We want to sell a benchtop pizza printer to cookery schools and teaching workshops, for showing how food printing works. It lays down liquid dough, sauce and melted cheese as beads, one food on another, to make small pizzas 100 mm across. An instructor always stands by. We expect to sell 20 a year at about $4,000, so parts and outside work should stay near $1,500 each. Our shop can weld, fold, mould, print, mill, turn and cut sheet, and we have outside suppliers for castings, plating, springs and circuit boards.

It should lay a 1.6 mm bead at 60 mm/s with food up to 45 Pa s, and hold at least 200 ml of each food. The printing surface carries up to 0.5 kg, and I want 50 mm free above it for lifting a pizza off. It goes on a bench 600 mm deep, under a shelf 650 mm up, and may take 1 m of bench length with any cords and hoses parked beside it. One person has to carry it, so 15 kg at most. Rooms have 120 V with ordinary C13 cords, and shop air at 7 to 10 bar on quarter-inch ISO 6150 B couplers. Keep it to 150 W. Jobs come from a laptop over USB.

Two things matter to the teachers. Everything the food touches must be food-safe and come off without tools for washing. And if the power fails or somebody hits stop, the food must stop by itself. The stop has to be in reach from the front.

**Design reasoning**

## What a 100 mm pizza asks

A 1.6 mm bead at 60 mm/s is π/4 · 1.6² · 60 = 121 mm³/s. A 100 mm disc, 1.5 mm thick, holds 11.8 ml, so one layer takes about 100 s. The printing force is almost nothing. The hard parts are pushing thick food, stopping it cleanly and washing up afterwards.

All three nozzles must reach the whole pizza. With nozzles 52 mm apart in a row, the axis along that row needs the pizza's width plus 104 mm.

## Choices that set the layout

| Question | Option | At the brief's limits | Result |
|---|---|---|---|
| Feed | Motor-driven syringes on the head | 0.6 kg of food and three 0.28 kg motors ride along; each piston needs 528 N at 4 bar | Loses |
| | Air behind cartridges on the frame | Uses the room's air; only the valves and their cylinders ride | Chosen |
| Shut-off | 8 mm needle, 10 mm stroke | Displaces 503 mm³, or 250 mm of bead, at each stroke | Loses |
| | Hollow plunger right through the body | Displaces no food | Chosen |
| Motion | Still bed, head moving both ways | The lift also carries a second set of rails and a motor | Loses |
| | Bed moves in x, head in y, gantry lifts | Bed and travel need 186 + 227 = 413 mm of a 600 mm bench | Chosen |
| Frame | Folded steel, 1 mm | 7.9 kg/m², needs folding, paint and earthing | Loses |
| | Flat acrylic, 6 mm | 7.1 kg/m², coloured, no tooling | Chosen |

The cost aim decides the frame. At 20 machines a year, flat laser-cut sheet and printed corner pieces need no moulds, folding or paint.

## A valve that carries its own nozzle

The plunger is 316 stainless steel, 7.95 mm in an 8 mm acetal bore, with three silicone O-rings. Lowered, its cross port meets the food entry. Raised by 10 mm, the entry lies between two rings and is shut. The tip hangs on the plunger, so the working tip is 10 mm below the idle ones and they do not drag through the food.

A 20 mm air cylinder drives each plunger through a lever 26 mm long. At 6 bar it closes with 314 mm² · 0.6 = 188 N and opens with 236 mm² · 0.6 = 141 N. Rings and cylinder should need about 60 N from rest, an estimate to be tested.

An unpowered solenoid feeds the closing side. It takes its air ahead of the dump valve, so the food valves still have air to shut when the power goes and the cartridges vent.

## Bed and head drives

Both axes use a 0.4 N m stepper, a 20-tooth pulley (40 mm a turn) and 8 mm hardened rods. At the 0.75 A that the drivers are set to, running torque of 0.11 N m gives 0.11 / 0.00637 = 17 N. The loaded bed is about 1.4 kg; at 2 m/s² it needs 2.8 N plus friction.

The bed's rods span 320 mm between brackets. With 7 N at the middle of each, sag is 7 · 320³ / (48 · 210,000 · 201) = 0.11 mm, small against a 1.5 mm layer. The bed plate is 5 mm aluminium on four springs, levelled by screws and covered with baking paper.

## A lift that stays up

Gantry and head are about 1.8 kg, or 18 N. Two steppers turn Tr8x2 screws. At 0.75 A and 30 % efficiency each gives 2π · 0.11 · 0.3 / 0.002 = 104 N, far more than needed. The 2 mm lead is chosen because a screw below 50 % efficiency does not run back, so the gantry needs no brake.

The top plate carries about 20 N over 358 mm between its brackets and sags 5 · 20 · 358³ / (384 · 3,000 · 2,124) = 1.9 mm, perhaps twice that after years. Levers that stopped 1.5 mm under the flat plate would strike it, so the upper collars stop them 5.5 mm under it.

An upward overrun stalls each motor at about 188 N against a collar on its own guide rod. An M4 screw holds the rod's foot to the deck; 188 N over 8.8 mm² is 21 MPa, and a driver left at full current would double both. The lead screw pushes back through its coupling on the motor's bearings, and two tapping screws in printed plastic hold each nut against the same force; both are to be tested. Each motor homes on its own switch, which squares the gantry.

A stepper held at full current loses 2 · 1.5² · 1.5 = 6.8 W and may settle near 78 °C. Metal that hot burns a finger, and three motors stand in the open, so all four drivers are set to 0.75 A, or 1.7 W a motor. Pieces that carry motors are ASA, not PETG, in case a driver is set too high.

## How each piece is made

| Pieces | Material | Process and what it asks |
|---|---|---|
| Four walls, deck, top plate, bed frame | Acrylic, 6 mm | Laser; flat outlines, small holes drilled |
| Bottom cover, drip shield | ABS V0, 3 mm | Milled, as its fumes under a laser are toxic; flame-retardant near the mains |
| Regulator bracket | Clear acrylic | Laser, hot bent over a form, then drilled |
| Posts, top brackets, angles, rod supports, stop rings, saddle, idler stand, nut cage, belt clamps, far end block, carriage, clips, shelf blocks | PETG | Printed; rod and bushing seats reamed, brass inserts for machine screws |
| Bed motor mount, two risers, motor end block | ASA | Printed |
| Bed plate, two shelves | 6061-T6 sheet | Laser, anodised |
| Two bearing blocks, three levers | 6061-T6 bar | Milled |
| Three plungers | 316 stainless | Turned, cross drilled, then ground outside by a supplier still to be found |
| Three valve bodies | Food-grade acetal | Turned and reamed |
| Four bed springs | 304 stainless | Coiled |
| Controller | FR4 | Own layout, made by a board supplier |

Motors, rods, ball bushings, screws, endless belts, cylinders, regulators, cartridges and Luer tips are standard goods, which also serves the cost aim. The long piston rods of the two outer cylinders, the cartridges' threaded hose noses, and the sealing noses of the hose nipples and Luer adapters may have to be made to order.

## Air outside, mains inside

Incoming air crosses the base in one tube; two more serve the regulator in the front panel. The filter regulator, dump valve and manifold hang outside the far panel, so they vent and drain away from the electrics. Each cartridge has its own 0.5 to 4 bar regulator, and a 7 bar relief valve protects the 7 bar cartridges.

The 24 V supply sits under a drip shield, and the floor has drain holes. Leads to the lift and gantry rise through sealing grommets in the deck. The gantry's leads hang in a loop beside the near panel from a tie on its end block. Food hoses loop forward from the cartridges to the head.

## Building and washing

The deck comes first, with the bed axis, lift motors and guide rods. The gantry is built round the head on the bench and lowered on to the rods. Walls and top plate follow. The loaded floor is connected while it hangs 80 mm low, then closed.

For washing, raise the gantry fully, uncouple the air, undo the hose's knurled nut and two thumb screws, and run the bed aside. The valve drops out whole. Only the plunger's dry upper end runs through the printed carriage.

## Check against the brief

The model that follows still lacks the guard, the warning about trapped air, cartridge regulators that go above 4 bar, and the cheese heating. The first three hold up its release, and so does the last unless the buyer waives it.

- **100 mm pizza:** met; all three tips share 227 − 104 = 123 mm by 150 mm of the paper.
- **60 mm/s, 1.6 mm, 45 Pa s:** missed by estimate; the food alone needs 4 bar, which is all that the regulators give. The wiper pistons' drag comes on top, so regulators with a higher range are needed, and then a test. The axes are rated at 100 mm/s.
- **Melted cheese:** missed once it cools; a full cartridge lasts 19 pizzas, or about 95 minutes, and nothing warms it. It needs a heating sleeve with a thermostat from cartridge to valve, room for it beside the dough valve, and a cartridge, hose, clips and carriage that stand the heat under pressure. Or would a cheese sauce that runs cold do?
- **200 ml a food:** met; 1,320 mm² · 172.5 mm = 228 ml, with 10 mm left behind the piston.
- **0.5 kg on the bed:** met; with the load at the paper's edge the nearer rod carries about 13 N and sags 0.21 mm.
- **50 mm free:** met; 54 mm from paper to idle tips at full lift.
- **Bench and shelf:** met without the guard; about 500 mm deep from the front regulator's knob to the air hose's tail, with both ends of bed travel inside that, though the mains cord must turn aside in front; 557 mm high, about 0.75 m long with coil and air branch.
- **15 kg:** met without the guard, at an estimated 11.6 kg dry; the side panels have hand slots.
- **120 V, 150 W:** met; four held motors take 7 W at 0.75 A, and valves, fan and logic about 15 W, which leaves some 100 W for the cheese heating.
- **Air, cord and USB:** met by an ISO 6150 B plug, a filter regulator that takes 10 bar and is locked at 6, a C14 inlet and a USB B socket.
- **Food-safe, washed without tools:** met; the valve bodies' acetal, hoses, tips, wiper pistons, O-rings, nipples, adapters and cartridges are ordered in food grade, and the plungers are 316. Thumb screws, knurled nuts and snap clips release them all by hand.
- **Food stops by itself:** to be tested; without power the solenoids drive the valves shut, in an estimated 0.1 s.
- **Stop in reach:** met; it is on the far panel at the front corner, 53 mm behind the front panel's face.
- **$1,500:** not costed; quotes for all parts and outside work have to be added up. Flat sheet, printed pieces and standard motion parts serve it.

Weak spots, all to be settled before release:

- The machine has no enclosure. The dough lever closes to 10 mm over its cylinder, and at full lift the long levers rise with up to 188 N to 5.5 mm or less under the top plate. The instructor has to keep hands out. In a class that is not enough: a clear guard round the moving parts needs a door latch that opens a switch in the stop button's 24 V line and then takes a second more to undo, so that the levers have risen before a hand arrives. Its mass and depth are to be worked out.
- A plunger stuck by dried food could see 188 · 26 / 16.3 = 300 MPa at its upper ring groove if the piston rod took none of the bending. Annealed 316 yields near 205 MPa, so washing the valves daily is not enough: the rod's share must be worked out, and if it is too small the plunger must be thicker or of cold-drawn bar.
- After a stop the cylinders keep their air until the hose is uncoupled. A warning on the machine must say so; the model has none yet.
- The steppers run without encoders, so a lost step goes unseen until the next homing; the controller must home before each pizza.
- Leads of one kind share a plug, so each axis and valve must be tried after wiring.
- Sway of the acrylic frame when the head reverses is to be tested.

design.py (build123d, millimetres) builds the pieces and their assembly, and ends with product, the parts list, where each made piece names the folder of its shop programs. Its other words: bodies: what moves as one, the first standing still; joins: how the copies of a body hold; joints: a tree, each at 0 in the pose drawn; stops: copies that meet at the end of a range; couples: gears, screws, belts and cables; cables: drawn only; order: each copy with the way it comes from, and how far; show: about six seconds of the product at work; bends: pressed aside as the other moves; carries: the load of its use; yearly: how many are made in a year; spec: the ratings, loads, sizes and flows of such a product; drives: what moves each axis; tools: tool points with their payload. Part 1 of 4:

FILE: design.py
"""Benchtop pizza printer: a moving bed, a lifting gantry and a head with three air-worked food valves.

+x points out of the front panel, +y from the near side panel to the far one.
"""
import math

from build123d import *


UP, DOWN = (0, 0, 1), (0, 0, -1)
FRONT, REAR = (1, 0, 0), (-1, 0, 0)
FAR, NEAR = (0, 1, 0), (0, -1, 0)
BOTH = (-1, 1)
CUT = Mode.SUBTRACT

# Holes
M3_CLEAR, M4_CLEAR, M5_CLEAR = 3.4, 4.5, 5.5
M3_INSERT, M5_INSERT = 4, 6  # knurled brass inserts, set hot
SMALL_PILOT, PILOT, LARGE_PILOT = 1.7, 2.3, 3.1  # tapping screws 2.2, 2.9 and 3.9
LEAD_IN, REAM_STOCK, REAM_SHORT = 0.5, 0.2, 0.5

# Frame
SHEET, THIN_SHEET = 6, 3
DEPTH, WIDTH, TOP_DEPTH = 370, 410, 118
FOOT_H = 3
BASE_Z, BASE_H = FOOT_H + THIN_SHEET, 80
BASE_MID, DECK_UNDER = BASE_Z + BASE_H / 2, BASE_Z + BASE_H
DECK_Z = DECK_UNDER + SHEET
TOP_Z = 436
TOP_UNDER = TOP_Z - SHEET
OUT_X, OUT_Y = DEPTH / 2, WIDTH / 2
IN_X, IN_Y = OUT_X - SHEET, OUT_Y - SHEET
NOSE = 9  # the strip of a post or bracket that shows between two panels
SHOULDER_Z, SHOULDER_R, WAIST_Z = 110, 25, 355
HAND_SLOT, HAND_SLOT_Z = (102, 22, 8), 249
POST, POST_SCREW = 31, 21
TOP_SCREW_X, TOP_SCREW_DOWN, TOP_SCREW_IN = 30, 16, 19
ANGLE, ANGLE_IN, ANGLE_UP = 16, 8, 10
ANGLE_X, ANGLE_Y = 126, 105
FOOT_X, FOOT_Y = 160, 176
GROMMET_HOLE = 20
DECK_GROMMET = (-45, 175)
SEAL_WAYS = ((4.5, 0, 4), (-4.5, 0, 3.2), (0, -4.5, 3.2), (0, 4.5, 4))  # x, y and diameter of each lead in a deck seal
SIDE_GROMMETS_X = (-100, -22, 72)
DRAINS = ((-45, -185), (-45, 185), (110, 0), (-150, 0))

# Fittings in the base panels
FAN_X, FAN_Z, FAN_PITCH, FAN_OPENING = 68, 50, 50, 57  # 60 mm fan
AIR_X, AIR_THREAD = 128, 13.16  # G1/4
UNION_D, UNION_FLANGE, UNION_L, AIR_SEAL_T, TAG_T = 18, 3, 30, 1.5, 0.8  # bulkhead union M18x1
MAINS_Y, MAINS_PITCH = -123, 40  # IEC 60320 C14
FRONT_REGULATOR_Y = 125
FUSE_Y, SWITCH_Y, USB_Y = -140, -70, 70
STOP_X = 132  # the stop button stands out of the far panel at the front corner, by the operator's right hand
BOOT_T, BOOT_END, MAINS_CLIPS_X, MAINS_CLIP_Y = 1.5, -52, (50, -80), -96

# Guides and drives
ROD_D, BUSH_D, BUSH_L = 8, 15, 45  # LM8LUU, in an H7 seat
BUSH_GROOVE_D, BUSH_GROOVE_W, BUSH_GROOVE_IN = 14.3, 1.1, 5.55  # its ring grooves; the last from its end
KEEPER_OUT = 13  # from a bushing's axis to the face that holds its keeper screw
MOTOR, MOTOR_L, MOTOR_PITCH, MOTOR_PILOT, MOTOR_BELL = 42.3, 40, 31, 22, 9  # NEMA 17
SHAFT_D, SHAFT_L, SHAFT_FLAT = 5, 24, 2
PULLEY_D, PULLEY_TEETH, PULLEY_MID, PULLEY_SCREW = 12.2, 20, 11, 4
BELT_W, BELT_T, BELT_PITCH = 6, 1.4, 2  # GT2
PULLEY_TURN = PULLEY_TEETH * BELT_PITCH
BELT_OUT = PULLEY_D / 2 + BELT_T
BED_BELT_L, HEAD_BELT_L = 586, 474  # endless
IDLER_L, WASHER_T = 9.5, 1.2
NIP_GUARD_D, NIP_GUARD_WALL = 20, 2
CLAMP_L, CLAMP_T, CLAMP_REACH, CLAMP_PITCH = 14, 5.5, 9.5, 7
SET_SCREW_L, COLLAR_L = 6, 8
SWITCH_T, SWITCH_PITCH = 6.4, 9.5  # SS-5GL
SWITCH_TRIP, SWITCH_REACH = 9.6, 7.8  # from the holes: the lever trips between 9.6 and 8, before the hard stop

# Bed
BED_X, BED_REAR, BED_FRONT = 83, -105, 122
BED_ROD_Y, BED_ROD_Z, BED_ROD_L = 33, 134, 356
U_T, U_POST, U_BAR, U_CROWN, U_SCREW_Y = 18, 18, 13, 13, 33
U_X = (BED_ROD_L - U_T) / 2
BLOCK_W, BLOCK_H, BLOCK_PITCH, BLOCK_TAP = 34, 22, (30, 24), 12
SADDLE_Z, SADDLE_H = BED_ROD_Z + BLOCK_H / 2, 17
FIN_L = 24
BED_FRAME_Z = SADDLE_Z + SADDLE_H
SPRING_D, SPRING_WIRE, SPRING_L, SPRING_FREE = 7, 0.7, 8, 12
BED_L, BED_W, BED_T, LINER_T = 186, 180, 5, 0.2
BED_UNDER = BED_FRAME_Z + SHEET + SPRING_L
BED_Z = BED_UNDER + BED_T
LEVEL_PITCH = (172, 166)
PAPER_CLIP_Y, LAYER_T = 54, 1.5
BED_MOTOR_X, BED_MOTOR_Z, BED_BELT_Z = -128, 100, 122
BED_BELT_SPAN = (BED_BELT_L - PULLEY_TURN) / 2
BED_BELT_X, BED_IDLER_X = BED_MOTOR_X + BED_BELT_SPAN / 2, BED_MOTOR_X + BED_BELT_SPAN
MOUNT_PLATE, MOUNT_PITCH = 4, (38, 60)
BED_STOP_X = BED_REAR - BUSH_L / 2
IDLER_SHIFT, TENSION_Z, TENSION_SINK, CAGE_FLANGE = 5, U_BAR / 2, 1.8, 3  # the bed belt's tensioner

# Lift
SCREW_X, SCREW_Y, SCREW_D, SCREW_LEAD, SCREW_L = -3, 126, 8, 2, 245  # Tr8x2
RISER_H = 25
LIFT_MOTOR_Z = DECK_Z + RISER_H + MOTOR_L
COUPLING_Z, COUPLING_L, COUPLING_SCREW = LIFT_MOTOR_Z + 12, 25, 4
GUIDE_X, GUIDE_Y = -57, 138
HOLDER_H, HOLDER_SCREW = 14, (13, 6)
GUIDE_L = TOP_UNDER - DECK_Z - 0.4
GUIDE_TAP, WAVE_T = 8, 0.5  # M4 in the foot of each lift rod, and the wave washer under its screw
LIFT_DOWN, LIFT_UP = 6.5, 37.5  # from a lowered tip on the liner to the levers 5.5 under the top plate, which sags
STOP_RING_H, STOP_RING_D, STOP_SWITCH_X = 15, 20, 21

# Gantry; heights count from the axes of its rods
GANTRY_Z = 279
RAILS_X, RAIL_START, RAIL_L = (-22, 30), -141, 280
END_UNDER, TABLE = -10, 12
NEAR_BACK, FAR_BACK, FAR_LUG_BACK = -149, 149, 140
GUIDE_BOSS_D, GUIDE_BOSS_UNDER, POST_TOP = 22, -38, 61
NUT_Z, NUT_FLANGE, NUT_CIRCLE = 21, 3.5, 16
HEAD_MOTOR_X, HEAD_MOTOR_Y = -20, -112
HEAD_BELT_X, HEAD_BELT_Z, HEAD_BELT_SPAN = -8.5, 34.5, (HEAD_BELT_L - PULLEY_TURN) / 2
HEAD_BELT_Y, HEAD_IDLER_Y = HEAD_MOTOR_Y + HEAD_BELT_SPAN / 2, HEAD_MOTOR_Y + HEAD_BELT_SPAN
CHEEK_X, CHEEK_T = HEAD_BELT_X - IDLER_L / 2 - WASHER_T, 11
POST_W, POST_T, TIE_Z = 14, 6, 36
TIE_W, TIE_WALL = 2.5, 2.2  # the cable tie passes through the post, clear of the lift rod
LIFT_KEEPER_Z = GUIDE_BOSS_UNDER + BUSH_L - BUSH_GROOVE_IN

# Head
HEAD_Y, HEAD_NEAR, HEAD_FAR = -70, -72, 108
CARRIAGE_UNDER, CARRIAGE_NEAR, HEAD_INSERT_DEPTH = -13, -27, 11
CLAMP_Y, HEAD_KEEPER_Y = CARRIAGE_NEAR + CLAMP_L / 2, CARRIAGE_NEAR + BUSH_GROOVE_IN
TIP_PITCH, MIDDLE_TIP_X = 52, 4
TIPS_X = [MIDDLE_TIP_X + k * TIP_PITCH for k in (-1, 0, 1)]
LEVER_L, LEVER_W, LEVER_T, LEVER_BOSS, PIN_DOWN = 26, 15, 9, 17, 8
LEVER_WAYS = (-1, 1, 1)
CYLINDERS_X = [x + way * LEVER_L for x, way in zip(TIPS_X, LEVER_WAYS)]
CYLINDER, CYLINDER_PITCH, CYLINDER_BORE, CYLINDER_SINK = 36, 25.5, 20, 7
STROKE, PISTON_UNDER, PISTON_ROD_D, PORT_IN = 10, 19, 10, 7
LONG, SHORT = (54, 33), (42, 20)  # body height, length of rod that shows
CYLINDER_SIZES = (LONG, SHORT, LONG)
NEAR_FACE, FAR_FACE = HEAD_NEAR + CARRIAGE_NEAR, HEAD_FAR + CYLINDER / 2

# Food valves. The hollow plunger runs right through its body and carries the tip, so its stroke displaces no food.
# Lowered, its port meets the entry and its tip stands one stroke below the two idle ones.
VALVE_D, VALVE_L, VALVE_UNDER, VALVE_BORE, RING_LEAD = 24, 47, -50, 8, 1.4
RECESS_D, RECESS_L = 11.5, 10  # takes the Luer lock when the plunger is up
NECK_D, NECK_W, NECK_Z = 21, 3.2, 42  # the groove for the body's thumb screw
ENTRY_Z, ENTRY_THREAD, ENTRY_SEAT, PASSAGE = 28, 4.5, 6, 3.5
ENTRY_ANGLES = {LONG: -30, SHORT: 45}  # the cheese hose passes on the near side of the dough valve, clear of the far lead screw
ENTRY_RELIEF = ((VALVE_BORE, 3.2), (VALVE_BORE + 0.8, 2), (VALVE_BORE + 0.8, -2), (VALVE_BORE, -3.2))  # diameter, height
PLUNGER_D, PLUNGER_PORT, PORT_D, PIN_HOLE, RING_ROOT, RING_GROOVE = 7.95, 29, 4, 3.1, 5.5, 2
RINGS_Z = [PLUNGER_PORT + k * STROKE / 2 for k in (-3, -1, 1)]
PLUNGER_UNDER = VALVE_UNDER + ENTRY_Z + STROKE - PLUNGER_PORT
OUTLET_D, OUTLET_PITCH, OUTLET_THREAD, OUTLET_SEAT = 6, 0.75, 6, 7.5
LUER_D, LUER_TAPER, LUER_L, LUER_PROUD, LUER_GRIP, LUER_TIGHT = 3.95, 0.06, 7.5, 2.1, 6, 0.03  # the cone of an ISO 80369-7 Luer lock
LOCK_ROOT, LOCK_CREST, LOCK_LEAD, LOCK_START = 8, 7, 5, 6.3  # the two-start thread in its collar
HUB_D, LUGS = 6.7, (2.7, 7.8, 0.75)  # the two lugs of a tip: wide, across, thick
STUD_GAP = 0.5  # left at the shoulder and at the thread's end of a nipple or adapter when its nose seats
ADAPTER_T, TIP_HUB, TIP_L = 1.5, 5.5, 31
ADAPTER_L = ADAPTER_T + LUER_L - LUER_PROUD
TIP_DROP = STUD_GAP + ADAPTER_T + LUER_L - LUER_GRIP + TIP_HUB  # from the plunger's end to the tip's flange
TIP_Z = GANTRY_Z + PLUNGER_UNDER - TIP_DROP - TIP_L
BARB_HEX, NIPPLE_THREAD, NIPPLE_L, HOSE_NUT_L, NUT_TAKE_UP = 6, 5, 14, 12, 0.5  # hose nipples with M10x1 union nuts

# Cartridges and regulators
CARTRIDGE_D, CARTRIDGE_L, CARTRIDGE_Z, CAP_END = 46, 221, 472, 6
CARTRIDGE_WALL, DOME_R, WIPER_L, WIPER_GAP = 2.5, 17, 36, 10
CARTRIDGES = ((107, -80), (122, -20), (87, 84))  # crown of the dome: dough, sauce, cheese
CLIPS_X, CLIP_W, CLIP_WALL, CLIP_FOOT, CLIP_SCREW_Y = (-30, 44), 14, 6, 4, 17
CLIP_GRIP = 0.8
FOAM_T, FOAM_ROOM = 1.5, 1  # foam tape keeps a cartridge from sliding
REGULATOR, REGULATOR_PITCH, REGULATOR_NECK, GAUGE_PORT, REGULATOR_PORTS = 42, 34, 30, 27, 18
REGULATOR_X, REGULATORS_Y, REGULATOR_Z = 16, (32, 149), 505
BRIDGE_T, BRIDGE_R, BRIDGE_LEG = 6, 6, 42
BRIDGE_HEEL, BRIDGE_WALL, BRIDGE_EDGE = -40, -14, 27
BRIDGE_SPAN_X = BRIDGE_WALL + BRIDGE_R + 1  # rear edge of the span between the legs
BRIDGE_SCREW_X, BRIDGE_SCREW_Y, TUBE_HOLE = -32, 10, 8
ELBOW_H, ELBOW_L, FITTING_L = 9, 16, 14
TUBE_Z = REGULATOR_Z - REGULATOR - ELBOW_H
LARGE_GAUGE, SMALL_GAUGE, GAUGE_H = (50, 30), (40, 12), 25  # diameter, stem

# Solenoid rack and air units, outside the far panel
SHELF_L, SHELF_W, SHELF_Z, SHELF_GAP = 166, 70, 207, 41
RACK_X, RACK_SCREW_Z, RACK_SCREWS_Y = 74, 229, (6, 15)
SOLENOIDS_X, SOLENOID_Y, UNIT_PITCH = (-54, -38, -22), 55, 20
SOLENOID_INLET, SOLENOID_OUTLETS = (30, 0, 12), (0, 20)  # the outlets lead to the piston side and to the rod side
HAND_ROOM = (106, 47)  # cut from the upper shelf at the hand slot
AIR_UNITS_X, AIR_UNIT_Z = (36, -55, -125), 110  # filter regulator, dump valve, manifold: all vent outside the base
PORT_REACH = 26  # from the middle of the filter regulator or the dump valve to each mouth
TEE_BACK, TEE_ARM = 10, 22  # from the middle of the tee to its stem, and to each mouth
BRANCH_AT = (AIR_X, 368, 8.5)  # it lies on the table

# On the bottom cover
SUPPLY_AT, SUPPLY_PITCH = (-25, -110), 78
SHIELD, SHIELD_PITCH, SHIELD_POST = (188, 118), (176, 106), 45
BOARD_AT, BOARD, BOARD_PITCH, BOARD_T, SPACER_L = (-35, 100), (140, 100), (130, 90), 1.6, 10
BOARD_PLUGS = {"bed motor": (-45, 43), "far motor": (-20, 43), "near motor": (5, 43), "head motor": (30, 43),
               "bed switch": (-53, -43), "near switch": (-43, -43), "far switch": (-33, -43), "head switch": (-23, -43),
               "cheese": (-12, -43), "dough": (1, -43), "sauce": (14, -43), "dump": (27, -43), "fan": (42, -43),
               "supply": (62, -26), "stop": (62, 26), "USB": (-68, -18)}

# Air hose
COIL_D, COIL_TUBE, COIL_PITCH, COIL_TURNS, COIL_X, COIL_Y, COIL_TILT = 116, 9, 15, 17, 42, -269, 3
HOSE_FREE_END = (-262, -296)  # it runs on to the compressor
PLUG_HEX, PLUG_STUD, COUPLER_L, FERRULE_L, GUARD_R, GUARD_TURN = 5, 10, 56, 14, 45, 55
COUPLER_START = UNION_FLANGE + AIR_SEAL_T + PLUG_HEX


# ---------------------------------------------------------------- features

def seat(point, way=UP, x=None):
    """A place whose z axis points along way."""
    return Location(Plane(point, x_dir=x, z_dir=way))


def grid(along_x, along_y, centre=(0, 0)):
    return [(centre[0] + i * along_x / 2, centre[1] + j * along_y / 2) for i in BOTH for j in BOTH]


def block(xs, ys, zs, mode=Mode.ADD):
    """A box between two values on each axis."""
    with Locations((min(xs), min(ys), min(zs))):
        Box(*(max(span) - min(span) for span in (xs, ys, zs)), align=Align.MIN, mode=mode)


def boss(d, start, way, length, mode=Mode.ADD):
    with Locations(seat(start, way)):
        Cylinder(d / 2, length, align=(Align.CENTER, Align.CENTER, Align.MIN), mode=mode)


def cone(d0, d1, start, way, length, mode=Mode.ADD):
    with Locations(seat(start, way)):
        Cone(d0 / 2, d1 / 2, length, align=(Align.CENTER, Align.CENTER, Align.MIN), mode=mode)


def bore(d, mouth, way, depth, lead=0, point=False):
    """A hole, with a lead-in chamfer and a 118 degree drill point if asked for."""
    boss(d, mouth, way, depth, CUT)
    if lead:
        cone(d + 2 * lead, d, mouth, way, lead, CUT)
    if point:
        cone(d, 0, Vector(mouth) + Vector(way) * depth, way, 0.3 * d, CUT)


def holes(d, points):
    """Round holes in the sketch at hand."""
    with Locations(*points):
        Circle(d / 2, mode=CUT)


def outline(points, plane=Plane.XZ):
    with BuildSketch(plane) as sketch:
        with BuildLine():
            Polyline(*points, close=True)
        make_face()
    return sketch.sketch


def hexagon(flats, z=0):
    with BuildSketch(Plane.XY.offset(z)) as sketch:
        RegularPolygon(flats / 2, 6, major_radius=False)
    return sketch.sketch


def turned(*points):
    """A plain round piece from its half section (radius, height)."""
    with BuildPart() as piece:
        revolve(outline(points), Axis.Z)
    return piece.part


# ---------------------------------------------------------------- hole patterns

DECK_ANGLES = [((s * IN_X, y), (-s, 0)) for s in BOTH for y in (-ANGLE_Y, ANGLE_Y)]
DECK_ANGLES += [((x, s * IN_Y), (0, -s)) for s in BOTH for x in (-ANGLE_X, ANGLE_X)]
FLOOR_ANGLES = DECK_ANGLES + [((s * IN_X, 0), (-s, 0)) for s in BOTH]
ANGLE_LEVELS = (BASE_Z + ANGLE_UP, DECK_UNDER - ANGLE_UP)
FLOOR_SCREWS = [(x + i * ANGLE_IN, y + j * ANGLE_IN) for (x, y), (i, j) in FLOOR_ANGLES]
DECK_SCREWS = FLOOR_SCREWS[:len(DECK_ANGLES)]
SIDE_ANGLE_SCREWS = [(s * ANGLE_X, z) for s in BOTH for z in ANGLE_LEVELS]
END_ANGLE_SCREWS = [(s * ANGLE_Y, z) for s in BOTH for z in ANGLE_LEVELS] + [(0, ANGLE_LEVELS[0])]
SIDE_POST_SCREWS = [(s * (OUT_X - POST_SCREW), BASE_MID) for s in BOTH]
END_POST_SCREWS = [(s * (OUT_Y - POST_SCREW), BASE_MID) for s in BOTH]
SIDE_TOP_SCREWS = [(s * TOP_SCREW_X, TOP_Z - TOP_SCREW_DOWN) for s in BOTH]
TOP_SCREWS = [(i * TOP_SCREW_X, j * (OUT_Y - TOP_SCREW_IN)) for j in BOTH for i in BOTH]
FAN_SCREWS = grid(FAN_PITCH, FAN_PITCH, (FAN_X, FAN_Z))
MAINS_SCREWS = [(MAINS_Y + s * MAINS_PITCH / 2, BASE_MID) for s in BOTH]
FRONT_REGULATOR_SCREWS = grid(REGULATOR_PITCH, REGULATOR_PITCH, (FRONT_REGULATOR_Y, BASE_MID))
TOP_REGULATOR_SCREWS = [p for y in REGULATORS_Y for p in grid(REGULATOR_PITCH, REGULATOR_PITCH, (REGULATOR_X, y))]
U_SCREWS = grid(2 * U_X, 2 * U_SCREW_Y)
MOUNT_SCREWS = grid(*MOUNT_PITCH, (BED_MOTOR_X, 0))
RISER_SCREWS = [p for s in BOTH for p in grid(MOTOR_PITCH, MOTOR_PITCH, (SCREW_X, s * SCREW_Y))]
HOLDER_SCREWS = [(GUIDE_X + HOLDER_SCREW[0], s * GUIDE_Y + t * HOLDER_SCREW[1]) for s in BOTH for t in BOTH]
ROD_SCREWS = [(GUIDE_X, s * GUIDE_Y) for s in BOTH]
DECK_GROMMETS = [(DECK_GROMMET[0], s * DECK_GROMMET[1]) for s in BOTH]
SADDLE_SCREWS = [p for s in BOTH for p in grid(*BLOCK_PITCH, (0, s * BED_ROD_Y))]
CLIP_SCREWS = [(x, y + s * CLIP_SCREW_Y) for _, y in CARTRIDGES for x in CLIPS_X for s in BOTH]
BRIDGE_SCREWS = [(BRIDGE_SCREW_X, y + s * BRIDGE_SCREW_Y) for y in REGULATORS_Y for s in BOTH]
SHELF_SCREWS = [(s * RACK_X, y) for s in BOTH for y in RACK_SCREWS_Y]
SOLENOID_SCREWS = [(x, SOLENOID_Y + s * UNIT_PITCH / 2) for x in SOLENOIDS_X for s in BOTH]
SUPPLY_SCREWS = [(SUPPLY_AT[0] + s * SUPPLY_PITCH / 2, SUPPLY_AT[1]) for s in BOTH]
SHIELD_SCREWS = grid(*SHIELD_PITCH, SUPPLY_AT)
AIR_UNIT_SCREWS = [(x + s * UNIT_PITCH / 2, AIR_UNIT_Z) for x in AIR_UNITS_X for s in BOTH]
BOARD_SCREWS = grid(*BOARD_PITCH, BOARD_AT)
CYLINDER_SCREWS = [(s * CYLINDER_PITCH / 2, -s * CYLINDER_PITCH / 2) for s in BOTH]
HEAD_MOTOR_SCREWS = grid(MOTOR_PITCH, MOTOR_PITCH, (HEAD_MOTOR_Y, HEAD_BELT_Z))[1:]  # the lead nut covers the fourth
COIL = Pos(COIL_X, COIL_Y, (COIL_D + COIL_TUBE) / 2) * Rot(Y=COIL_TILT)
HOSE_END = seat((AIR_X, -OUT_Y - COUPLER_START - COUPLER_L, BASE_MID), NEAR, FRONT)
ENTRY_WAYS = {size: Vector(FRONT).rotate(Axis.Z, angle) for size, angle in ENTRY_ANGLES.items()}
ENTRY_MOUTH = (VALVE_D / 2, 0, ENTRY_Z)


# ---------------------------------------------------------------- frame

def side_sketch():
    """What both side panels share."""
    foot, neck, top = OUT_X - NOSE, TOP_DEPTH / 2, TOP_Z - NOSE
    with BuildSketch() as side:
        with BuildLine():
            Polyline((neck, WAIST_Z), (neck, top), (-neck, top), (-neck, WAIST_Z))
            Polyline((foot, SHOULDER_Z), (foot, BASE_Z), (-foot, BASE_Z), (-foot, SHOULDER_Z))
            for s in BOTH:
                TangentArc((s * neck, WAIST_Z), (s * foot, SHOULDER_Z), tangent=(0, -1))
        make_face()
        fillet(side.vertices().filter_by_position(Axis.Y, SHOULDER_Z - 1, SHOULDER_Z + 1), SHOULDER_R)
        with Locations((0, HAND_SLOT_Z)):
            RectangleRounded(*HAND_SLOT, mode=CUT)
        holes(M5_CLEAR, SIDE_POST_SCREWS + SIDE_TOP_SCREWS)
        holes(M3_CLEAR, SIDE_ANGLE_SCREWS)
    return side.sketch


def make_near_panel():
    with BuildPart() as panel:
        with BuildSketch():
            add(side_sketch())
            holes(FAN_OPENING, [(FAN_X, FAN_Z)])
            holes(M3_CLEAR, FAN_SCREWS)
            holes(UNION_D + 0.5, [(AIR_X, BASE_MID)])
        extrude(amount=SHEET, dir=UP)
    return panel.part


def make_far_panel():
    with BuildPart() as panel:
        with BuildSketch():
            add(side_sketch())
            holes(M5_CLEAR, [(s * RACK_X, RACK_SCREW_Z) for s in BOTH])
            holes(GROMMET_HOLE, [(x, BASE_MID) for x in SIDE_GROMMETS_X])
            holes(22.3, [(STOP_X, BASE_MID)])
            holes(M3_CLEAR, AIR_UNIT_SCREWS)
        extrude(amount=SHEET, dir=UP)
    return panel.part


def end_sketch():
    with BuildSketch() as end:
        with Locations((0, BASE_MID)):
            Rectangle(WIDTH - 2 * NOSE, BASE_H)
        holes(M5_CLEAR, END_POST_SCREWS)
        holes(M3_CLEAR, END_ANGLE_SCREWS)
    return end.sketch


def make_front_panel():
    with BuildPart() as panel:
        with BuildSketch():
            add(end_sketch())
            with Locations((MAINS_Y, BASE_MID)):
                RectangleRounded(27.5, 20, 2, mode=CUT)  # cut-out for an IEC 60320 C14 inlet
            holes(M3_CLEAR, MAINS_SCREWS)
            holes(REGULATOR_NECK + 0.5, [(FRONT_REGULATOR_Y, BASE_MID)])
            holes(M4_CLEAR, FRONT_REGULATOR_SCREWS)
        extrude(amount=SHEET)
    return panel.part


def make_rear_panel():
    # Vents, fuse, mains switch and USB socket
    with BuildPart() as panel:
        with BuildSketch():
            add(end_sketch())
            holes(12.3, [(FUSE_Y, BASE_MID), (SWITCH_Y, BASE_MID)])
            holes(22.3, [(USB_Y, BASE_MID)])
            with Locations((0, BASE_MID + 4)), GridLocations(13, 0, 7, 1):
                SlotOverall(44, 6, rotation=90, mode=CUT)
        extrude(amount=SHEET)
    return panel.part


def make_deck():
    with BuildPart() as deck:
        with BuildSketch():
            Rectangle(DEPTH, 2 * IN_Y)
            with GridLocations(DEPTH, WIDTH, 2, 2):
                Rectangle(2 * NOSE + 0.4, 2 * NOSE + 0.4, mode=CUT)
            with Locations((BED_MOTOR_X, 0)):
                RectangleRounded(MOTOR + 1, MOTOR + 1, 3, mode=CUT)
            with Locations((BED_IDLER_X, 0)):
                SlotCenterToCenter(IDLER_SHIFT, 6, mode=CUT)  # the idler slides here to tension the belt
            holes(M3_CLEAR, DECK_SCREWS + MOUNT_SCREWS + RISER_SCREWS + HOLDER_SCREWS)
            holes(M4_CLEAR, U_SCREWS + ROD_SCREWS)
            holes(GROMMET_HOLE, DECK_GROMMETS)
            holes(16, [(IN_X - GAUGE_PORT, FRONT_REGULATOR_Y)])
        extrude(amount=SHEET)
    return deck.part


def make_top_plate():
    with BuildPart() as plate:
        with BuildSketch():
            Rectangle(TOP_DEPTH, WIDTH - 2 * NOSE)
            holes(M5_CLEAR, TOP_SCREWS)
            holes(M3_CLEAR, HOLDER_SCREWS + CLIP_SCREWS)
            holes(M4_CLEAR, BRIDGE_SCREWS)
        extrude(amount=SHEET)
    return plate.part


def make_bottom_cover():
    with BuildPart() as cover:
        with BuildSketch():
            RectangleRounded(DEPTH, WIDTH, SHEET)
            holes(M3_CLEAR, FLOOR_SCREWS + SUPPLY_SCREWS + SHIELD_SCREWS + BOARD_SCREWS)
            holes(5, DRAINS)
        extrude(amount=THIN_SHEET)
    return cover.part


def make_drip_shield():
    # A roof over the supply and its terminals, which keeps drips and the 24 V leads off them
    with BuildPart() as shield:
        with BuildSketch():
            RectangleRounded(*SHIELD, 5)
            holes(M3_CLEAR, grid(*SHIELD_PITCH))
        extrude(amount=THIN_SHEET)
    return shield.part


def make_corner_post():
    """The origin is the outer corner of the base."""
    with BuildPart() as post:
        block((-NOSE, 0), (-NOSE, 0), (0, BASE_H + SHEET))
        fillet(post.edges().filter_by(Axis.Z).sort_by_distance((0, 0, 0))[0], 5)
        block((-POST, -SHEET), (-POST, -SHEET), (0, BASE_H))
        block((-POST, -POST / 2 - 1), (-POST, -POST / 2 - 1), (0, BASE_H), CUT)
        bore(M5_INSERT, (-POST_SCREW, -SHEET, BASE_H / 2), NEAR, 8.5)
        bore(M5_INSERT, (-SHEET, -POST_SCREW, BASE_H / 2), REAR, 8.5)
    return post.part


def make_inner_angle():
    # Joins a panel (x = 0) to the deck or the bottom cover (z = 0)
    with BuildPart() as angle:
        block((0, ANGLE), (-ANGLE / 2, ANGLE / 2), (0, ANGLE))
        chamfer(angle.edges().filter_by(Axis.Y).sort_by_distance((ANGLE, 0, ANGLE))[0], 3)
        bore(PILOT, (ANGLE_IN, 0, 0), UP, ANGLE)
        bore(PILOT, (0, 0, ANGLE_UP), FRONT, ANGLE)
    return angle.part


def make_top_bracket():
    """The origin is the middle of the frame's top outer edge."""
    length = (-TOP_DEPTH / 2, TOP_DEPTH / 2)
    with BuildPart() as bracket:
        block(length, (-NOSE, 0), (-NOSE, 0))
        fillet(bracket.edges().filter_by(Axis.X).sort_by_distance((0, 0, 0))[0], 3)
        block(length, (-26, -SHEET), (-TOP_SCREW_DOWN, -SHEET))
        for x in (-TOP_SCREW_X, TOP_SCREW_X):
            lug = [(x + u, -TOP_SCREW_DOWN - v) for u, v in ((-11, 0), (-4, 6), (4, 6), (11, 0))]
            extrude(outline(lug, Plane.XZ.offset(SHEET)), 11, dir=NEAR)
            bore(M5_INSERT, (x, -SHEET, -TOP_SCREW_DOWN), NEAR, 8)
            bore(M5_INSERT, (x, -TOP_SCREW_IN, -SHEET), DOWN, 10)
    return bracket.part


# ---------------------------------------------------------------- bed axis

def make_u_bracket():
    rod_z = BED_ROD_Z - DECK_Z
    inner, outer, top = BED_ROD_Y - U_POST / 2, BED_ROD_Y + U_POST / 2, rod_z + U_CROWN
    half = [(outer + 4, 0), (outer + 4, U_BAR), (outer, top), (inner, top), (inner, U_BAR)]
    with BuildPart() as bracket:
        with BuildSketch(Plane.YZ) as face:
            Polygon(*half, *[(-y, z) for y, z in reversed(half)], align=None)
            fillet([v for v in face.vertices() if abs(v.X) < BED_ROD_Y and v.Y < rod_z], 5)
            fillet(face.vertices().group_by(Axis.Y)[-1], 8)
        extrude(amount=U_T / 2, both=True)
        for s in BOTH:
            bore(ROD_D, (-U_T / 2, s * BED_ROD_Y, rod_z), FRONT, U_T, LEAD_IN)
            bore(M3_INSERT, (0, s * BED_ROD_Y, top), DOWN, U_CROWN)
            bore(LARGE_PILOT, (0, s * U_SCREW_Y, 0), UP, 13)
        bore(M3_CLEAR, (U_T / 2, 0, TENSION_Z), REAR, U_T)  # the belt's tension screw
        bore(6.2, (U_T / 2, 0, TENSION_Z), REAR, TENSION_SINK)
    return bracket.part


def make_bearing_block():
    with BuildPart() as housing:
        Box(BUSH_L, BLOCK_W, BLOCK_H)
        bore(BUSH_D, (BUSH_L / 2, 0, 0), REAR, BUSH_L, LEAD_IN)  # H7 seat for an LM8LUU
        bore(3, (0, BLOCK_W / 2, 0), NEAR, BLOCK_W / 2)  # its set screw
        for x, y in grid(*BLOCK_PITCH):
            bore(4, (x, y, BLOCK_H / 2), DOWN, BLOCK_TAP)
            bore(3.3, (x, y, BLOCK_H / 2), DOWN, BLOCK_TAP + 3, point=True)
    return housing.part


def make_bed_saddle():
    belt, stop = BED_BELT_Z - SADDLE_Z, U_X - U_T / 2 - BED_FRONT
    over_rod = (BED_ROD_Y - 6, BED_ROD_Y + 6)
    with BuildPart() as saddle:
        with BuildSketch():
            RectangleRounded(BUSH_L, 2 * BED_ROD_Y + BLOCK_W, 3)
            holes(M4_CLEAR, SADDLE_SCREWS)
        extrude(amount=SADDLE_H)
        block((BUSH_L / 2, stop), over_rod, (0, SADDLE_H))  # the front stop, which meets the U bracket
        block((BUSH_L / 2 + 1, stop), over_rod, (-5, 0))
        block((-FIN_L / 2, FIN_L / 2), (BELT_OUT, BELT_OUT + 8), (belt - CLAMP_REACH - 4, 0))  # belt fin
        for s in BOTH:
            bore(PILOT, (s * CLAMP_PITCH / 2, BELT_OUT, belt - CLAMP_REACH), FAR, 8)
    return saddle.part


def make_belt_clamp():
    # Its ribs mesh with seven teeth of a belt that runs along x under it
    with BuildPart() as clamp:
        block((-CLAMP_L / 2, CLAMP_L / 2), (-BELT_W / 2 - 0.5, CLAMP_REACH + 4), (0, CLAMP_T))
        block((-CLAMP_L / 2, CLAMP_L / 2), (-BELT_W, BELT_W / 2 + 0.5), (0, BELT_T), CUT)
        with Locations((0, 0, BELT_T)), GridLocations(BELT_PITCH, 0, CLAMP_L // BELT_PITCH, 1):
            Box(0.7, BELT_W + 1, 1.2)
        for s in BOTH:
            bore(M3_CLEAR, (s * CLAMP_PITCH / 2, CLAMP_REACH, 0), UP, CLAMP_T)
    return clamp.part


def make_bed_frame():
    with BuildPart() as frame:
        with BuildSketch():
            RectangleRounded(BED_L, BED_W, 5)
            with GridLocations(BED_L, 0, 2, 1):
                RectangleRounded(116, 128, 24, mode=CUT)
            holes(M4_CLEAR, SADDLE_SCREWS)
            holes(M3_CLEAR, grid(*LEVEL_PITCH))
        extrude(amount=SHEET)
    return frame.part


def make_bed_plate():
    with BuildPart() as plate:
        with BuildSketch():
            RectangleRounded(BED_L, BED_W, 5)
            holes(M3_CLEAR, grid(*LEVEL_PITCH))
        extrude(amount=BED_T)
    return plate.part


def make_bed_spring():
    return make_ring(SPRING_D - 2 * SPRING_WIRE, SPRING_D, SPRING_L)


def nip_guard(foot, floor, belt_way):
    """A cup round a wheel of the bed's belt, slotted for both runs, which keeps fingers out of the nips."""
    belt = BED_BELT_Z - DECK_Z
    rim = belt + 8
    boss(NIP_GUARD_D + 2 * NIP_GUARD_WALL, (0, 0, rim), DOWN, rim - foot)
    bore(NIP_GUARD_D, (0, 0, rim), DOWN, rim - floor)
    for s in BOTH:
        block((0, belt_way * NIP_GUARD_D), (s * (PULLEY_D / 2 - 1.3), s * (BELT_OUT + 1.3)), (belt - 5, rim), CUT)


def make_bed_motor_mount():
    # A cap over the motor's opening, with the rear stop and a seat for the homing switch
    face, stop = BED_MOTOR_Z - DECK_Z, BED_STOP_X - BED_MOTOR_X
    ledge = BED_ROD_Z - BLOCK_H / 2 - 2 - DECK_Z
    with BuildPart() as mount:
        with BuildSketch():
            RectangleRounded(52, 100, 5)
            holes(M3_CLEAR, grid(MOTOR_PITCH, MOTOR_PITCH))
            holes(PILOT, grid(*MOUNT_PITCH))
        extrude(amount=face + MOUNT_PLATE)
        Box(MOTOR + 1, MOTOR + 1, 2 * face, mode=CUT)
        bore(MOTOR_PILOT + 0.4, (0, 0, face), UP, 2.4)
        nip_guard(face + MOUNT_PLATE, face, 1)
        bore(4, (0, 0, BED_BELT_Z - PULLEY_MID + PULLEY_SCREW - DECK_Z), FRONT, NIP_GUARD_D)  # for the pulley's key
        block((stop - 14, stop), (BED_ROD_Y - 10, BED_ROD_Y + 17), (face, ledge))
        block((stop - 14, stop), (BED_ROD_Y + 11, BED_ROD_Y + 17), (ledge, ledge + 9))
        for s in BOTH:
            bore(SMALL_PILOT, (stop - SWITCH_REACH, BED_ROD_Y + s * SWITCH_PITCH / 2, ledge), DOWN, 8)
    return mount.part


def make_idler_stand():
    height = BED_BELT_Z - IDLER_L / 2 - WASHER_T - DECK_Z
    with BuildPart() as stand:
        nip_guard(0, height, -1)
        bore(M5_CLEAR, (0, 0, 0), UP, height)
        bore(M3_INSERT, (0, 0, TENSION_Z), FRONT, NIP_GUARD_D)  # the tension screw draws it forward and keeps it from turning
    return stand.part


def make_nut_cage():
    # A closed trough under the deck's slot, in which the idler's nut and washer slide but neither turn nor drop
    reach, depth = U_X - BED_IDLER_X, 13
    with BuildPart() as cage:
        with BuildSketch():
            with Locations((reach, 0)):
                RectangleRounded(U_T, 2 * U_SCREW_Y + 14, 3)
            holes(M4_CLEAR, [(reach, s * U_SCREW_Y) for s in BOTH])
        extrude(amount=-CAGE_FLANGE)
        block((-13, reach), (-11, 11), (-depth, 0))
        with BuildSketch():
            SlotCenterToCenter(IDLER_SHIFT, 15.6)
        extrude(amount=-WASHER_T - 0.4, mode=CUT)
        with BuildSketch():
            Rectangle(IDLER_SHIFT + 10, 8.4)  # ISO 7040 M5, 8 across flats
        extrude(amount=-8, mode=CUT)
        with BuildSketch():
            SlotCenterToCenter(IDLER_SHIFT, M5_CLEAR)
        extrude(amount=2 - depth, mode=CUT)
    return cage.part


# ---------------------------------------------------------------- lift and gantry

def motor_sketch(z=0):
    with BuildSketch(Plane.XY.offset(z)) as square:
        Rectangle(MOTOR, MOTOR)
        chamfer(square.vertices(), 4)
    return square.sketch


def make_motor_riser():
    with BuildPart() as riser:
        extrude(motor_sketch(), RISER_H)
        bore(28, (0, 0, 0), UP, RISER_H)
        for x, y in grid(MOTOR_PITCH, MOTOR_PITCH):
            bore(M3_CLEAR, (x, y, 0), UP, RISER_H)
    return riser.part


def make_rod_holder():
    with BuildPart() as holder:
        with BuildSketch():
            with Locations((5, 0)):
                RectangleRounded(27, 22, 6)
            holes(PILOT, [(HOLDER_SCREW[0], s * HOLDER_SCREW[1]) for s in BOTH])
        extrude(amount=8)
        boss(15, (0, 0, 0), UP, HOLDER_H)
        bore(ROD_D, (0, 0, HOLDER_H), DOWN, HOLDER_H, LEAD_IN)
    return holder.part


def make_stop_ring():
    # The lower stop on each lift rod, which carries that side's homing switch
    with BuildPart() as ring:
        boss(STOP_RING_D, (0, 0, 0), DOWN, STOP_RING_H)
        block((0, STOP_SWITCH_X + 10), (-8, 0), (-STOP_RING_H, 0))
        bore(ROD_D, (0, 0, -STOP_RING_H), UP, STOP_RING_H, LEAD_IN)
        bore(M3_INSERT, (0, 0, -STOP_RING_H / 2), REAR, STOP_RING_D)
        for s in BOTH:
            bore(SMALL_PILOT, (STOP_SWITCH_X + s * SWITCH_PITCH / 2, 0, -SWITCH_REACH), NEAR, 8)
    return ring.part


RAIL_SCREWS_Y = {-1: RAIL_START + 20, 1: RAIL_START + RAIL_L - 6}


def end_block_holes(side, face, back):
    """Seats for the guide bushing, the lead nut and both rods in an end block."""
    block((GUIDE_X - KEEPER_OUT, GUIDE_X), (side * (GUIDE_Y - 5), back), (LIFT_KEEPER_Z - 5, LIFT_KEEPER_Z + 5))
    bore(BUSH_D, (GUIDE_X, side * GUIDE_Y, GUIDE_BOSS_UNDER), UP, BUSH_L, LEAD_IN)
    bore(M3_INSERT, (GUIDE_X, side * GUIDE_Y, LIFT_KEEPER_Z), REAR, KEEPER_OUT)
    bore(BUSH_D - REAM_STOCK, (GUIDE_X, side * GUIDE_Y, GUIDE_BOSS_UNDER), UP, BUSH_L + REAM_SHORT, point=True)
    bore(ROD_D + 1, (GUIDE_X, side * GUIDE_Y, 0), UP, TABLE)
    bore(10.5, (SCREW_X, side * SCREW_Y, NUT_Z), DOWN, NUT_Z - END_UNDER, LEAD_IN)  # pilot of a Tr8 flange nut
    for s in BOTH:
        bore(PILOT, (SCREW_X + s * NUT_CIRCLE / 2, side * SCREW_Y, NUT_Z), DOWN, 8)
    for x in RAILS_X:
        bore(ROD_D, (x, face, 0), (0, side, 0), abs(back - face), LEAD_IN)
        bore(M3_INSERT, (x, RAIL_SCREWS_Y[side], 0), DOWN, -END_UNDER)


def make_motor_end_block():
    body = (END_UNDER, TABLE)
    with BuildPart() as end:
        block((GUIDE_X, RAILS_X[1] + 10), (NEAR_BACK, -SCREW_Y + 12), body)
        for x in RAILS_X:
            block((x - 10, x + 10), (NEAR_BACK, NEAR_FACE), body)
        fillet(end.edges().filter_by(Axis.Y).group_by(Axis.X)[-1], 3)
        boss(GUIDE_BOSS_D - 1, (GUIDE_X, -GUIDE_Y, TABLE), DOWN, TABLE - GUIDE_BOSS_UNDER)
        block((GUIDE_X, GUIDE_X + 22), (NEAR_BACK, NEAR_BACK + GUIDE_BOSS_D), (GUIDE_BOSS_UNDER, TABLE))
        block((GUIDE_X, GUIDE_X + POST_W), (NEAR_BACK, NEAR_BACK + POST_T), (TABLE, POST_TOP))  # upper stop
        block((GUIDE_X, GUIDE_X + POST_W), (NEAR_BACK + TIE_WALL, NEAR_BACK + POST_T - TIE_WALL), (TIE_Z - 0.5, TIE_Z + TIE_W + 0.5), CUT)
        block((HEAD_MOTOR_X, SCREW_X + 12), (NEAR_BACK, -SCREW_Y + 12), (TABLE, NUT_Z))
        with BuildSketch(Plane.YZ.offset(HEAD_MOTOR_X)) as plate:
            with Locations((HEAD_MOTOR_Y, TABLE + 1)):
                Rectangle(MOTOR + 2, MOTOR + 2, align=(Align.CENTER, Align.MIN))
            fillet(plate.vertices().group_by(Axis.Y)[-1], 5)
        extrude(amount=MOUNT_PLATE)
        block((HEAD_MOTOR_X, HEAD_MOTOR_X + MOUNT_PLATE), (NEAR_BACK, NEAR_FACE), (TABLE, NUT_Z))
        bore(MOTOR_PILOT + 0.4, (HEAD_MOTOR_X, HEAD_MOTOR_Y, HEAD_BELT_Z), FRONT, MOUNT_PLATE, LEAD_IN)
        for y, z in HEAD_MOTOR_SCREWS:
            bore(M3_CLEAR, (HEAD_MOTOR_X, y, z), FRONT, MOUNT_PLATE)
        for s in BOTH:
            bore(SMALL_PILOT, (RAILS_X[1] + s * SWITCH_PITCH / 2, NEAR_FACE - SWITCH_REACH, TABLE), DOWN, 7.5)
        end_block_holes(-1, NEAR_FACE, NEAR_BACK)
    return end.part


def make_idler_end_block():
    back = CHEEK_X - CHEEK_T
    with BuildPart() as end:
        block((GUIDE_X, RAILS_X[1] + 10), (FAR_FACE, FAR_LUG_BACK), (END_UNDER, TABLE))
        fillet(end.edges().filter_by(Axis.Y).group_by(Axis.X)[-1], 3)
        block((GUIDE_X, SCREW_X + 12), (FAR_FACE, FAR_BACK), (END_UNDER, TABLE))
        boss(GUIDE_BOSS_D - 1, (GUIDE_X, GUIDE_Y, TABLE), DOWN, TABLE - GUIDE_BOSS_UNDER)
        block((GUIDE_X - 7, GUIDE_X + 7), (GUIDE_Y, FAR_BACK), (GUIDE_BOSS_UNDER, TABLE))
        block((GUIDE_X, GUIDE_X + 16), (GUIDE_Y - 2, FAR_BACK), (GUIDE_BOSS_UNDER, TABLE))  # presses the far homing switch
        block((back, SCREW_X + 12), (FAR_FACE, FAR_BACK), (TABLE, NUT_Z))
        block((back, SCREW_X + 12), (SCREW_Y - 11, FAR_FACE), (TABLE + 1, NUT_Z))  # the carriage runs in under it
        block((back, CHEEK_X), (HEAD_IDLER_Y - 10, FAR_BACK), (TABLE + 1, HEAD_BELT_Z + 8))
        with BuildSketch(Plane.YZ.offset(back)):
            with Locations((HEAD_IDLER_Y, HEAD_BELT_Z)):
                SlotCenterToCenter(5, M5_CLEAR)  # the idler slides here to tension the belt
        extrude(amount=CHEEK_T, mode=CUT)
        end_block_holes(1, FAR_FACE, FAR_BACK)
    return end.part


# ---------------------------------------------------------------- head

def make_head_carriage():
    half, tower = CYLINDER / 2, HEAD_BELT_Z - BELT_OUT
    with BuildPart() as carriage:
        block((CYLINDERS_X[0] - half, CYLINDERS_X[2] + half), (-half, half), (TABLE - 9, TABLE))
        block((TIPS_X[0] - half, TIPS_X[2] + half), (-half, half), (CARRIAGE_UNDER, TABLE))
        block((RAILS_X[0] - 11, RAILS_X[1] + 11), (CARRIAGE_NEAR, 0), (CARRIAGE_UNDER, TABLE))
        block((HEAD_BELT_X - 4, HEAD_BELT_X + CLAMP_REACH + 5), (CARRIAGE_NEAR, CARRIAGE_NEAR + CLAMP_L), (TABLE, tower))
        block((RAILS_X[1] - 11, RAILS_X[1] + 11), (CARRIAGE_NEAR, CARRIAGE_NEAR + 5), (TABLE, TABLE + 6))  # homing lug
        bore(SCREW_D + 2.4, (SCREW_X, half, TABLE), DOWN, TABLE - CARRIAGE_UNDER)  # clears the far lead screw
        for x in RAILS_X:
            bore(BUSH_D, (x, CARRIAGE_NEAR, 0), FAR, BUSH_L, LEAD_IN)
            bore(M3_INSERT, (x, HEAD_KEEPER_Y, 0), DOWN, KEEPER_OUT)
        for x in TIPS_X:
            bore(VALVE_D + 0.3, (x, 0, CARRIAGE_UNDER), UP, VALVE_UNDER + VALVE_L - CARRIAGE_UNDER, LEAD_IN)
            bore(VALVE_BORE + 0.6, (x, 0, TABLE), DOWN, 20, LEAD_IN)
            bore(M3_INSERT, (x, 0, VALVE_UNDER + NECK_Z), NEAR, -CARRIAGE_NEAR)  # the valve's thumb screw
        for x in CYLINDERS_X:
            for dx, dy in CYLINDER_SCREWS:
                bore(M5_INSERT, (x + dx, dy, TABLE), DOWN, HEAD_INSERT_DEPTH, point=True)
        for s in BOTH:
            bore(PILOT, (HEAD_BELT_X + CLAMP_REACH, CLAMP_Y + s * CLAMP_PITCH / 2, tower), DOWN, 10)
    return carriage.part


def make_valve_lever():
    """The origin is on the top face, over the plunger."""
    with BuildPart() as lever:
        with BuildSketch():
            with Locations((LEVER_L / 2, 0)):
                SlotCenterToCenter(LEVER_L, LEVER_W)
        extrude(amount=-LEVER_BOSS)
        block((LEVER_W / 2, LEVER_L + LEVER_W), (-LEVER_W, LEVER_W), (-LEVER_BOSS, -LEVER_T), CUT)
        bore(VALVE_BORE, (0, 0, -LEVER_BOSS), UP, LEVER_BOSS, LEAD_IN)
        bore(M5_CLEAR, (LEVER_L, 0, 0), DOWN, LEVER_T)
        bore(3, (0, -LEVER_W / 2, -PIN_DOWN), FAR, LEVER_W)  # M3 for the thumb screw that pins the plunger
    return lever.part


def lever_top(size):
    return TABLE + sum(size) + LEVER_T


def plunger(size):
    # Ring grooves, cross port and outlet
    length = lever_top(size) - PLUNGER_UNDER
    with BuildPart() as rod:
        boss(PLUNGER_D, (0, 0, 0), UP, length)
        chamfer(rod.edges().filter_by(GeomType.CIRCLE), LEAD_IN)
        for z in RINGS_Z:
            low, high = z - RING_GROOVE / 2, z + RING_GROOVE / 2
            revolve(outline([(RING_ROOT / 2, low), (PLUNGER_D, low), (PLUNGER_D, high), (RING_ROOT / 2, high)]), Axis.Z, mode=CUT)
        bore(OUTLET_D, (0, 0, 0), UP, OUTLET_THREAD)  # M6x0.75
        bore(OUTLET_D - OUTLET_PITCH, (0, 0, 0), UP, OUTLET_SEAT, point=True)  # the adapter's nose seals on this cone
        bore(PASSAGE, (0, 0, 0), UP, PLUNGER_PORT)
        bore(PORT_D, ENTRY_WAYS[size] * PLUNGER_D + Vector(0, 0, PLUNGER_PORT), -ENTRY_WAYS[size], 2 * PLUNGER_D)
        bore(PIN_HOLE, (0, -PLUNGER_D, length - PIN_DOWN), FAR, 2 * PLUNGER_D)
    return rod.part


def make_long_plunger():
    return plunger(LONG)


def make_short_plunger():
    return plunger(SHORT)

def make_valve_body():
    with BuildPart() as body:
        boss(VALVE_D, (0, 0, 0), UP, VALVE_L)
        chamfer(body.edges().filter_by(GeomType.CIRCLE), LEAD_IN)
        bore(VALVE_BORE, (0, 0, VALVE_L), DOWN, VALVE_L)
        cone(VALVE_BORE + 2 * LEAD_IN, VALVE_BORE, (0, 0, VALVE_L), DOWN, RING_LEAD, CUT)
        revolve(outline([(d / 2, ENTRY_Z + z) for d, z in ENTRY_RELIEF]), Axis.Z, mode=CUT)  # keeps the rings off the entry's edge
        low, high = NECK_Z - NECK_W / 2, NECK_Z + NECK_W / 2
        revolve(outline([(NECK_D / 2, low), (VALVE_D, low), (VALVE_D, high), (NECK_D / 2, high)]), Axis.Z, mode=CUT)
        bore(RECESS_D, (0, 0, 0), UP, RECESS_L, point=True)
        bore(8, ENTRY_MOUTH, REAR, ENTRY_THREAD)  # M8x1 for the hose barb
        bore(7, ENTRY_MOUTH, REAR, ENTRY_SEAT, point=True)  # the barb's nose seals on this cone, so the thread stays dry
        bore(PASSAGE, ENTRY_MOUTH, REAR, VALVE_D / 2)
    return body.part


# ---------------------------------------------------------------- top and solenoid rack

def foam_sketch():
    r = CARTRIDGE_D / 2 + FOAM_ROOM
    with BuildSketch() as half_ring:
        Circle(r)
        Circle(r - FOAM_T, mode=CUT)
        Rectangle(3 * r, 2 * r, align=(Align.CENTER, Align.MIN), mode=CUT)
    return half_ring.sketch


def make_clip_foam():
    with BuildPart() as foam:
        extrude(foam_sketch(), CLIP_W / 2 - 1, both=True)
    return foam.part


def make_cartridge_clip():
    """A sprung cradle, drawn lying as it is printed: y is up in the product."""
    r, axis = CARTRIDGE_D / 2, CARTRIDGE_Z - TOP_Z
    throat = r - CLIP_GRIP
    throat_y = axis + math.sqrt(r ** 2 - throat ** 2)
    recess = foam_sketch()
    with BuildPart() as clip:
        with BuildSketch():
            with Locations((0, axis)):
                Circle(r + CLIP_WALL)
                Rectangle(2 * (r + CLIP_WALL), 10, align=(Align.CENTER, Align.MIN))
            Rectangle(2 * CLIP_SCREW_Y + 10, 2 * CLIP_FOOT, align=(Align.CENTER, Align.MIN))
            Rectangle(16, axis, align=(Align.CENTER, Align.MIN))
            holes(CARTRIDGE_D, [(0, axis)])
            with Locations((0, axis)):
                add(recess, mode=CUT)
            mouth = [(throat, throat_y), (r + 0.8, axis + 10), (2 * r, axis + 10), (2 * r, axis + 2 * r)]
            Polygon(*mouth, *[(-x, y) for x, y in reversed(mouth)], align=None, mode=CUT)
        extrude(amount=CLIP_W / 2, both=True)
        for s in BOTH:
            bore(PILOT, (s * CLIP_SCREW_Y, 0, 0), FAR, 2 * CLIP_FOOT)
    return clip.part


def make_regulator_bracket():
    """A clear Z section on two legs, which straddles the third cartridge; z = 0 is the top plate."""
    under, toe = REGULATOR_Z - TOP_Z, REGULATOR_X + BRIDGE_EDGE
    first, last = REGULATORS_Y[0] - BRIDGE_EDGE, REGULATORS_Y[1] + BRIDGE_EDGE
    back = BRIDGE_WALL - BRIDGE_T
    with BuildPart() as bracket:
        with BuildSketch(Plane.XZ.offset(-first)) as section:
            Polygon((BRIDGE_HEEL, 0), (BRIDGE_WALL, 0), (BRIDGE_WALL, under), (toe, under), (toe, under + BRIDGE_T),
                    (back, under + BRIDGE_T), (back, BRIDGE_T), (BRIDGE_HEEL, BRIDGE_T), align=None)
            for inside, outside in (((back, BRIDGE_T), (BRIDGE_WALL, 0)), ((BRIDGE_WALL, under), (back, under + BRIDGE_T))):
                fillet(section.vertices().sort_by_distance(inside)[0], BRIDGE_R)
                fillet(section.vertices().sort_by_distance(outside)[0], BRIDGE_R + BRIDGE_T)
        extrude(amount=last - first, dir=FAR)
        edges = [first] + [y + s * BRIDGE_LEG / 2 for y in REGULATORS_Y for s in BOTH] + [last]
        for gap in zip(edges[::2], edges[1::2]):
            block((BRIDGE_HEEL, BRIDGE_SPAN_X), gap, (0, under + BRIDGE_T), CUT)
        with BuildSketch(Plane.YZ.offset(back)):
            with Locations(*[(y, TUBE_Z - TOP_Z) for y in REGULATORS_Y]), GridLocations(REGULATOR_PORTS, 0, 2, 1):
                Circle(TUBE_HOLE / 2)
        extrude(amount=BRIDGE_T, mode=CUT)
        for y in REGULATORS_Y:
            bore(REGULATOR_NECK + 0.5, (REGULATOR_X, y, under), UP, BRIDGE_T)
        for x, y in TOP_REGULATOR_SCREWS:
            bore(M4_CLEAR, (x, y, under), UP, BRIDGE_T)
        for x, y in BRIDGE_SCREWS:
            bore(M4_CLEAR, (x, y, 0), UP, BRIDGE_T)
    return bracket.part


def shelf_sketch():
    with BuildSketch() as shelf:
        RectangleRounded(SHELF_L, SHELF_W, 2, align=(Align.CENTER, Align.MIN))
        holes(M3_CLEAR, SHELF_SCREWS)
    return shelf.sketch


def make_lower_shelf():
    with BuildPart() as shelf:
        with BuildSketch():
            add(shelf_sketch())
            holes(M3_CLEAR, SOLENOID_SCREWS)
            with Locations((SOLENOIDS_X[1], 0)):
                RectangleRounded(46, 20, 3, mode=CUT)  # the solenoids' leads rise through it
        extrude(amount=THIN_SHEET)
    return shelf.part


def make_upper_shelf():
    with BuildPart() as shelf:
        with BuildSketch():
            add(shelf_sketch())
            RectangleRounded(HAND_ROOM[0], 2 * HAND_ROOM[1], 10, mode=CUT)
            holes(TUBE_HOLE, [(x, SOLENOID_Y) for x in SOLENOIDS_X])  # they keep the cylinders' tubes clear of the hand
        extrude(amount=THIN_SHEET)
    return shelf.part


def make_shelf_block():
    # Holds both shelves to the far panel
    with BuildPart() as spacer:
        block((-7, 7), (0, 20), (0, SHELF_GAP))
        bore(M5_INSERT, (0, 0, RACK_SCREW_Z - SHELF_Z), FAR, 8.5)
        for y in RACK_SCREWS_Y:
            bore(PILOT, (0, y, 0), UP, 12)
            bore(PILOT, (0, y, SHELF_GAP), DOWN, 12)
    return spacer.part


def make_controller_board():
    with BuildPart() as board:
        with BuildSketch():
            Rectangle(*BOARD)
            holes(3.2, grid(*BOARD_PITCH))
        extrude(amount=BOARD_T)
    return board.part


# ---------------------------------------------------------------- standard parts

def make_ring(inside, outside, length, start=0):
    return turned((inside / 2, start), (outside / 2, start), (outside / 2, start + length), (inside / 2, start + length))


def make_cap_screw(d, length):
    head, key = {3: (5.5, 2.5), 4: (7, 3), 5: (8.5, 4)}[d]  # ISO 4762
    with BuildPart() as screw:
        boss(head, (0, 0, 0), UP, d)
        boss(d, (0, 0, 0), DOWN, length)
        ends = screw.edges().filter_by(GeomType.CIRCLE).sort_by(Axis.Z)
        chamfer([ends[0], ends[-1]], d / 10)
        extrude(hexagon(key, d), -d / 2, mode=CUT)
    return screw.part


def make_button_screw(d, length):
    r, h, key = 0.95 * d, 0.55 * d, (d + 1) / 2  # ISO 7380
    with BuildPart() as screw:
        with BuildSketch(Plane.XZ):
            with BuildLine():
                Polyline((0.4 * d, h), (0, h), (0, -length), (d / 2, -length), (d / 2, 0), (r, 0), (r, 0.3))
                RadiusArc((0.4 * d, h), (r, 0.3), d)
            make_face()
        revolve(axis=Axis.Z)
        extrude(hexagon(key, h), -0.7 * h, mode=CUT)
    return screw.part


def make_tapping_screw(d, length):
    r, h = 0.95 * d, 0.8 * d
    with BuildPart() as screw:
        revolve(outline([(0, -length), (0.1 * d, -length), (d / 2, h - length), (d / 2, 0), (r, 0), (r, 0.6 * h),
                         (0.65 * r, h), (0, h)]), Axis.Z)
        with Locations((0, 0, h)):
            Box(d, d / 5, h, mode=CUT)
            Box(d / 5, d, h, mode=CUT)
    return screw.part


def make_set_screw(d, point):
    # Set screws, like the lever, motor and saddle screws, go in with a thread locker that is safe on plastics
    with BuildPart() as screw:
        boss(d, (0, 0, 0), DOWN, SET_SCREW_L)
        chamfer(screw.edges().sort_by(Axis.Z)[0], point)
        extrude(hexagon(d / 2), -2, mode=CUT)
    return screw.part


def make_nut(d, flats, height):
    # A plain hexagon, also for lock nuts and spacers
    with BuildPart() as nut:
        extrude(hexagon(flats), height)
        bore(d, (0, 0, 0), UP, height)
    return nut.part


def make_thumb_nut():
    return turned((1.5, 0), (3, 0), (3, 3.9), (6, 3.9), (6, 6.9), (1.5, 6.9))
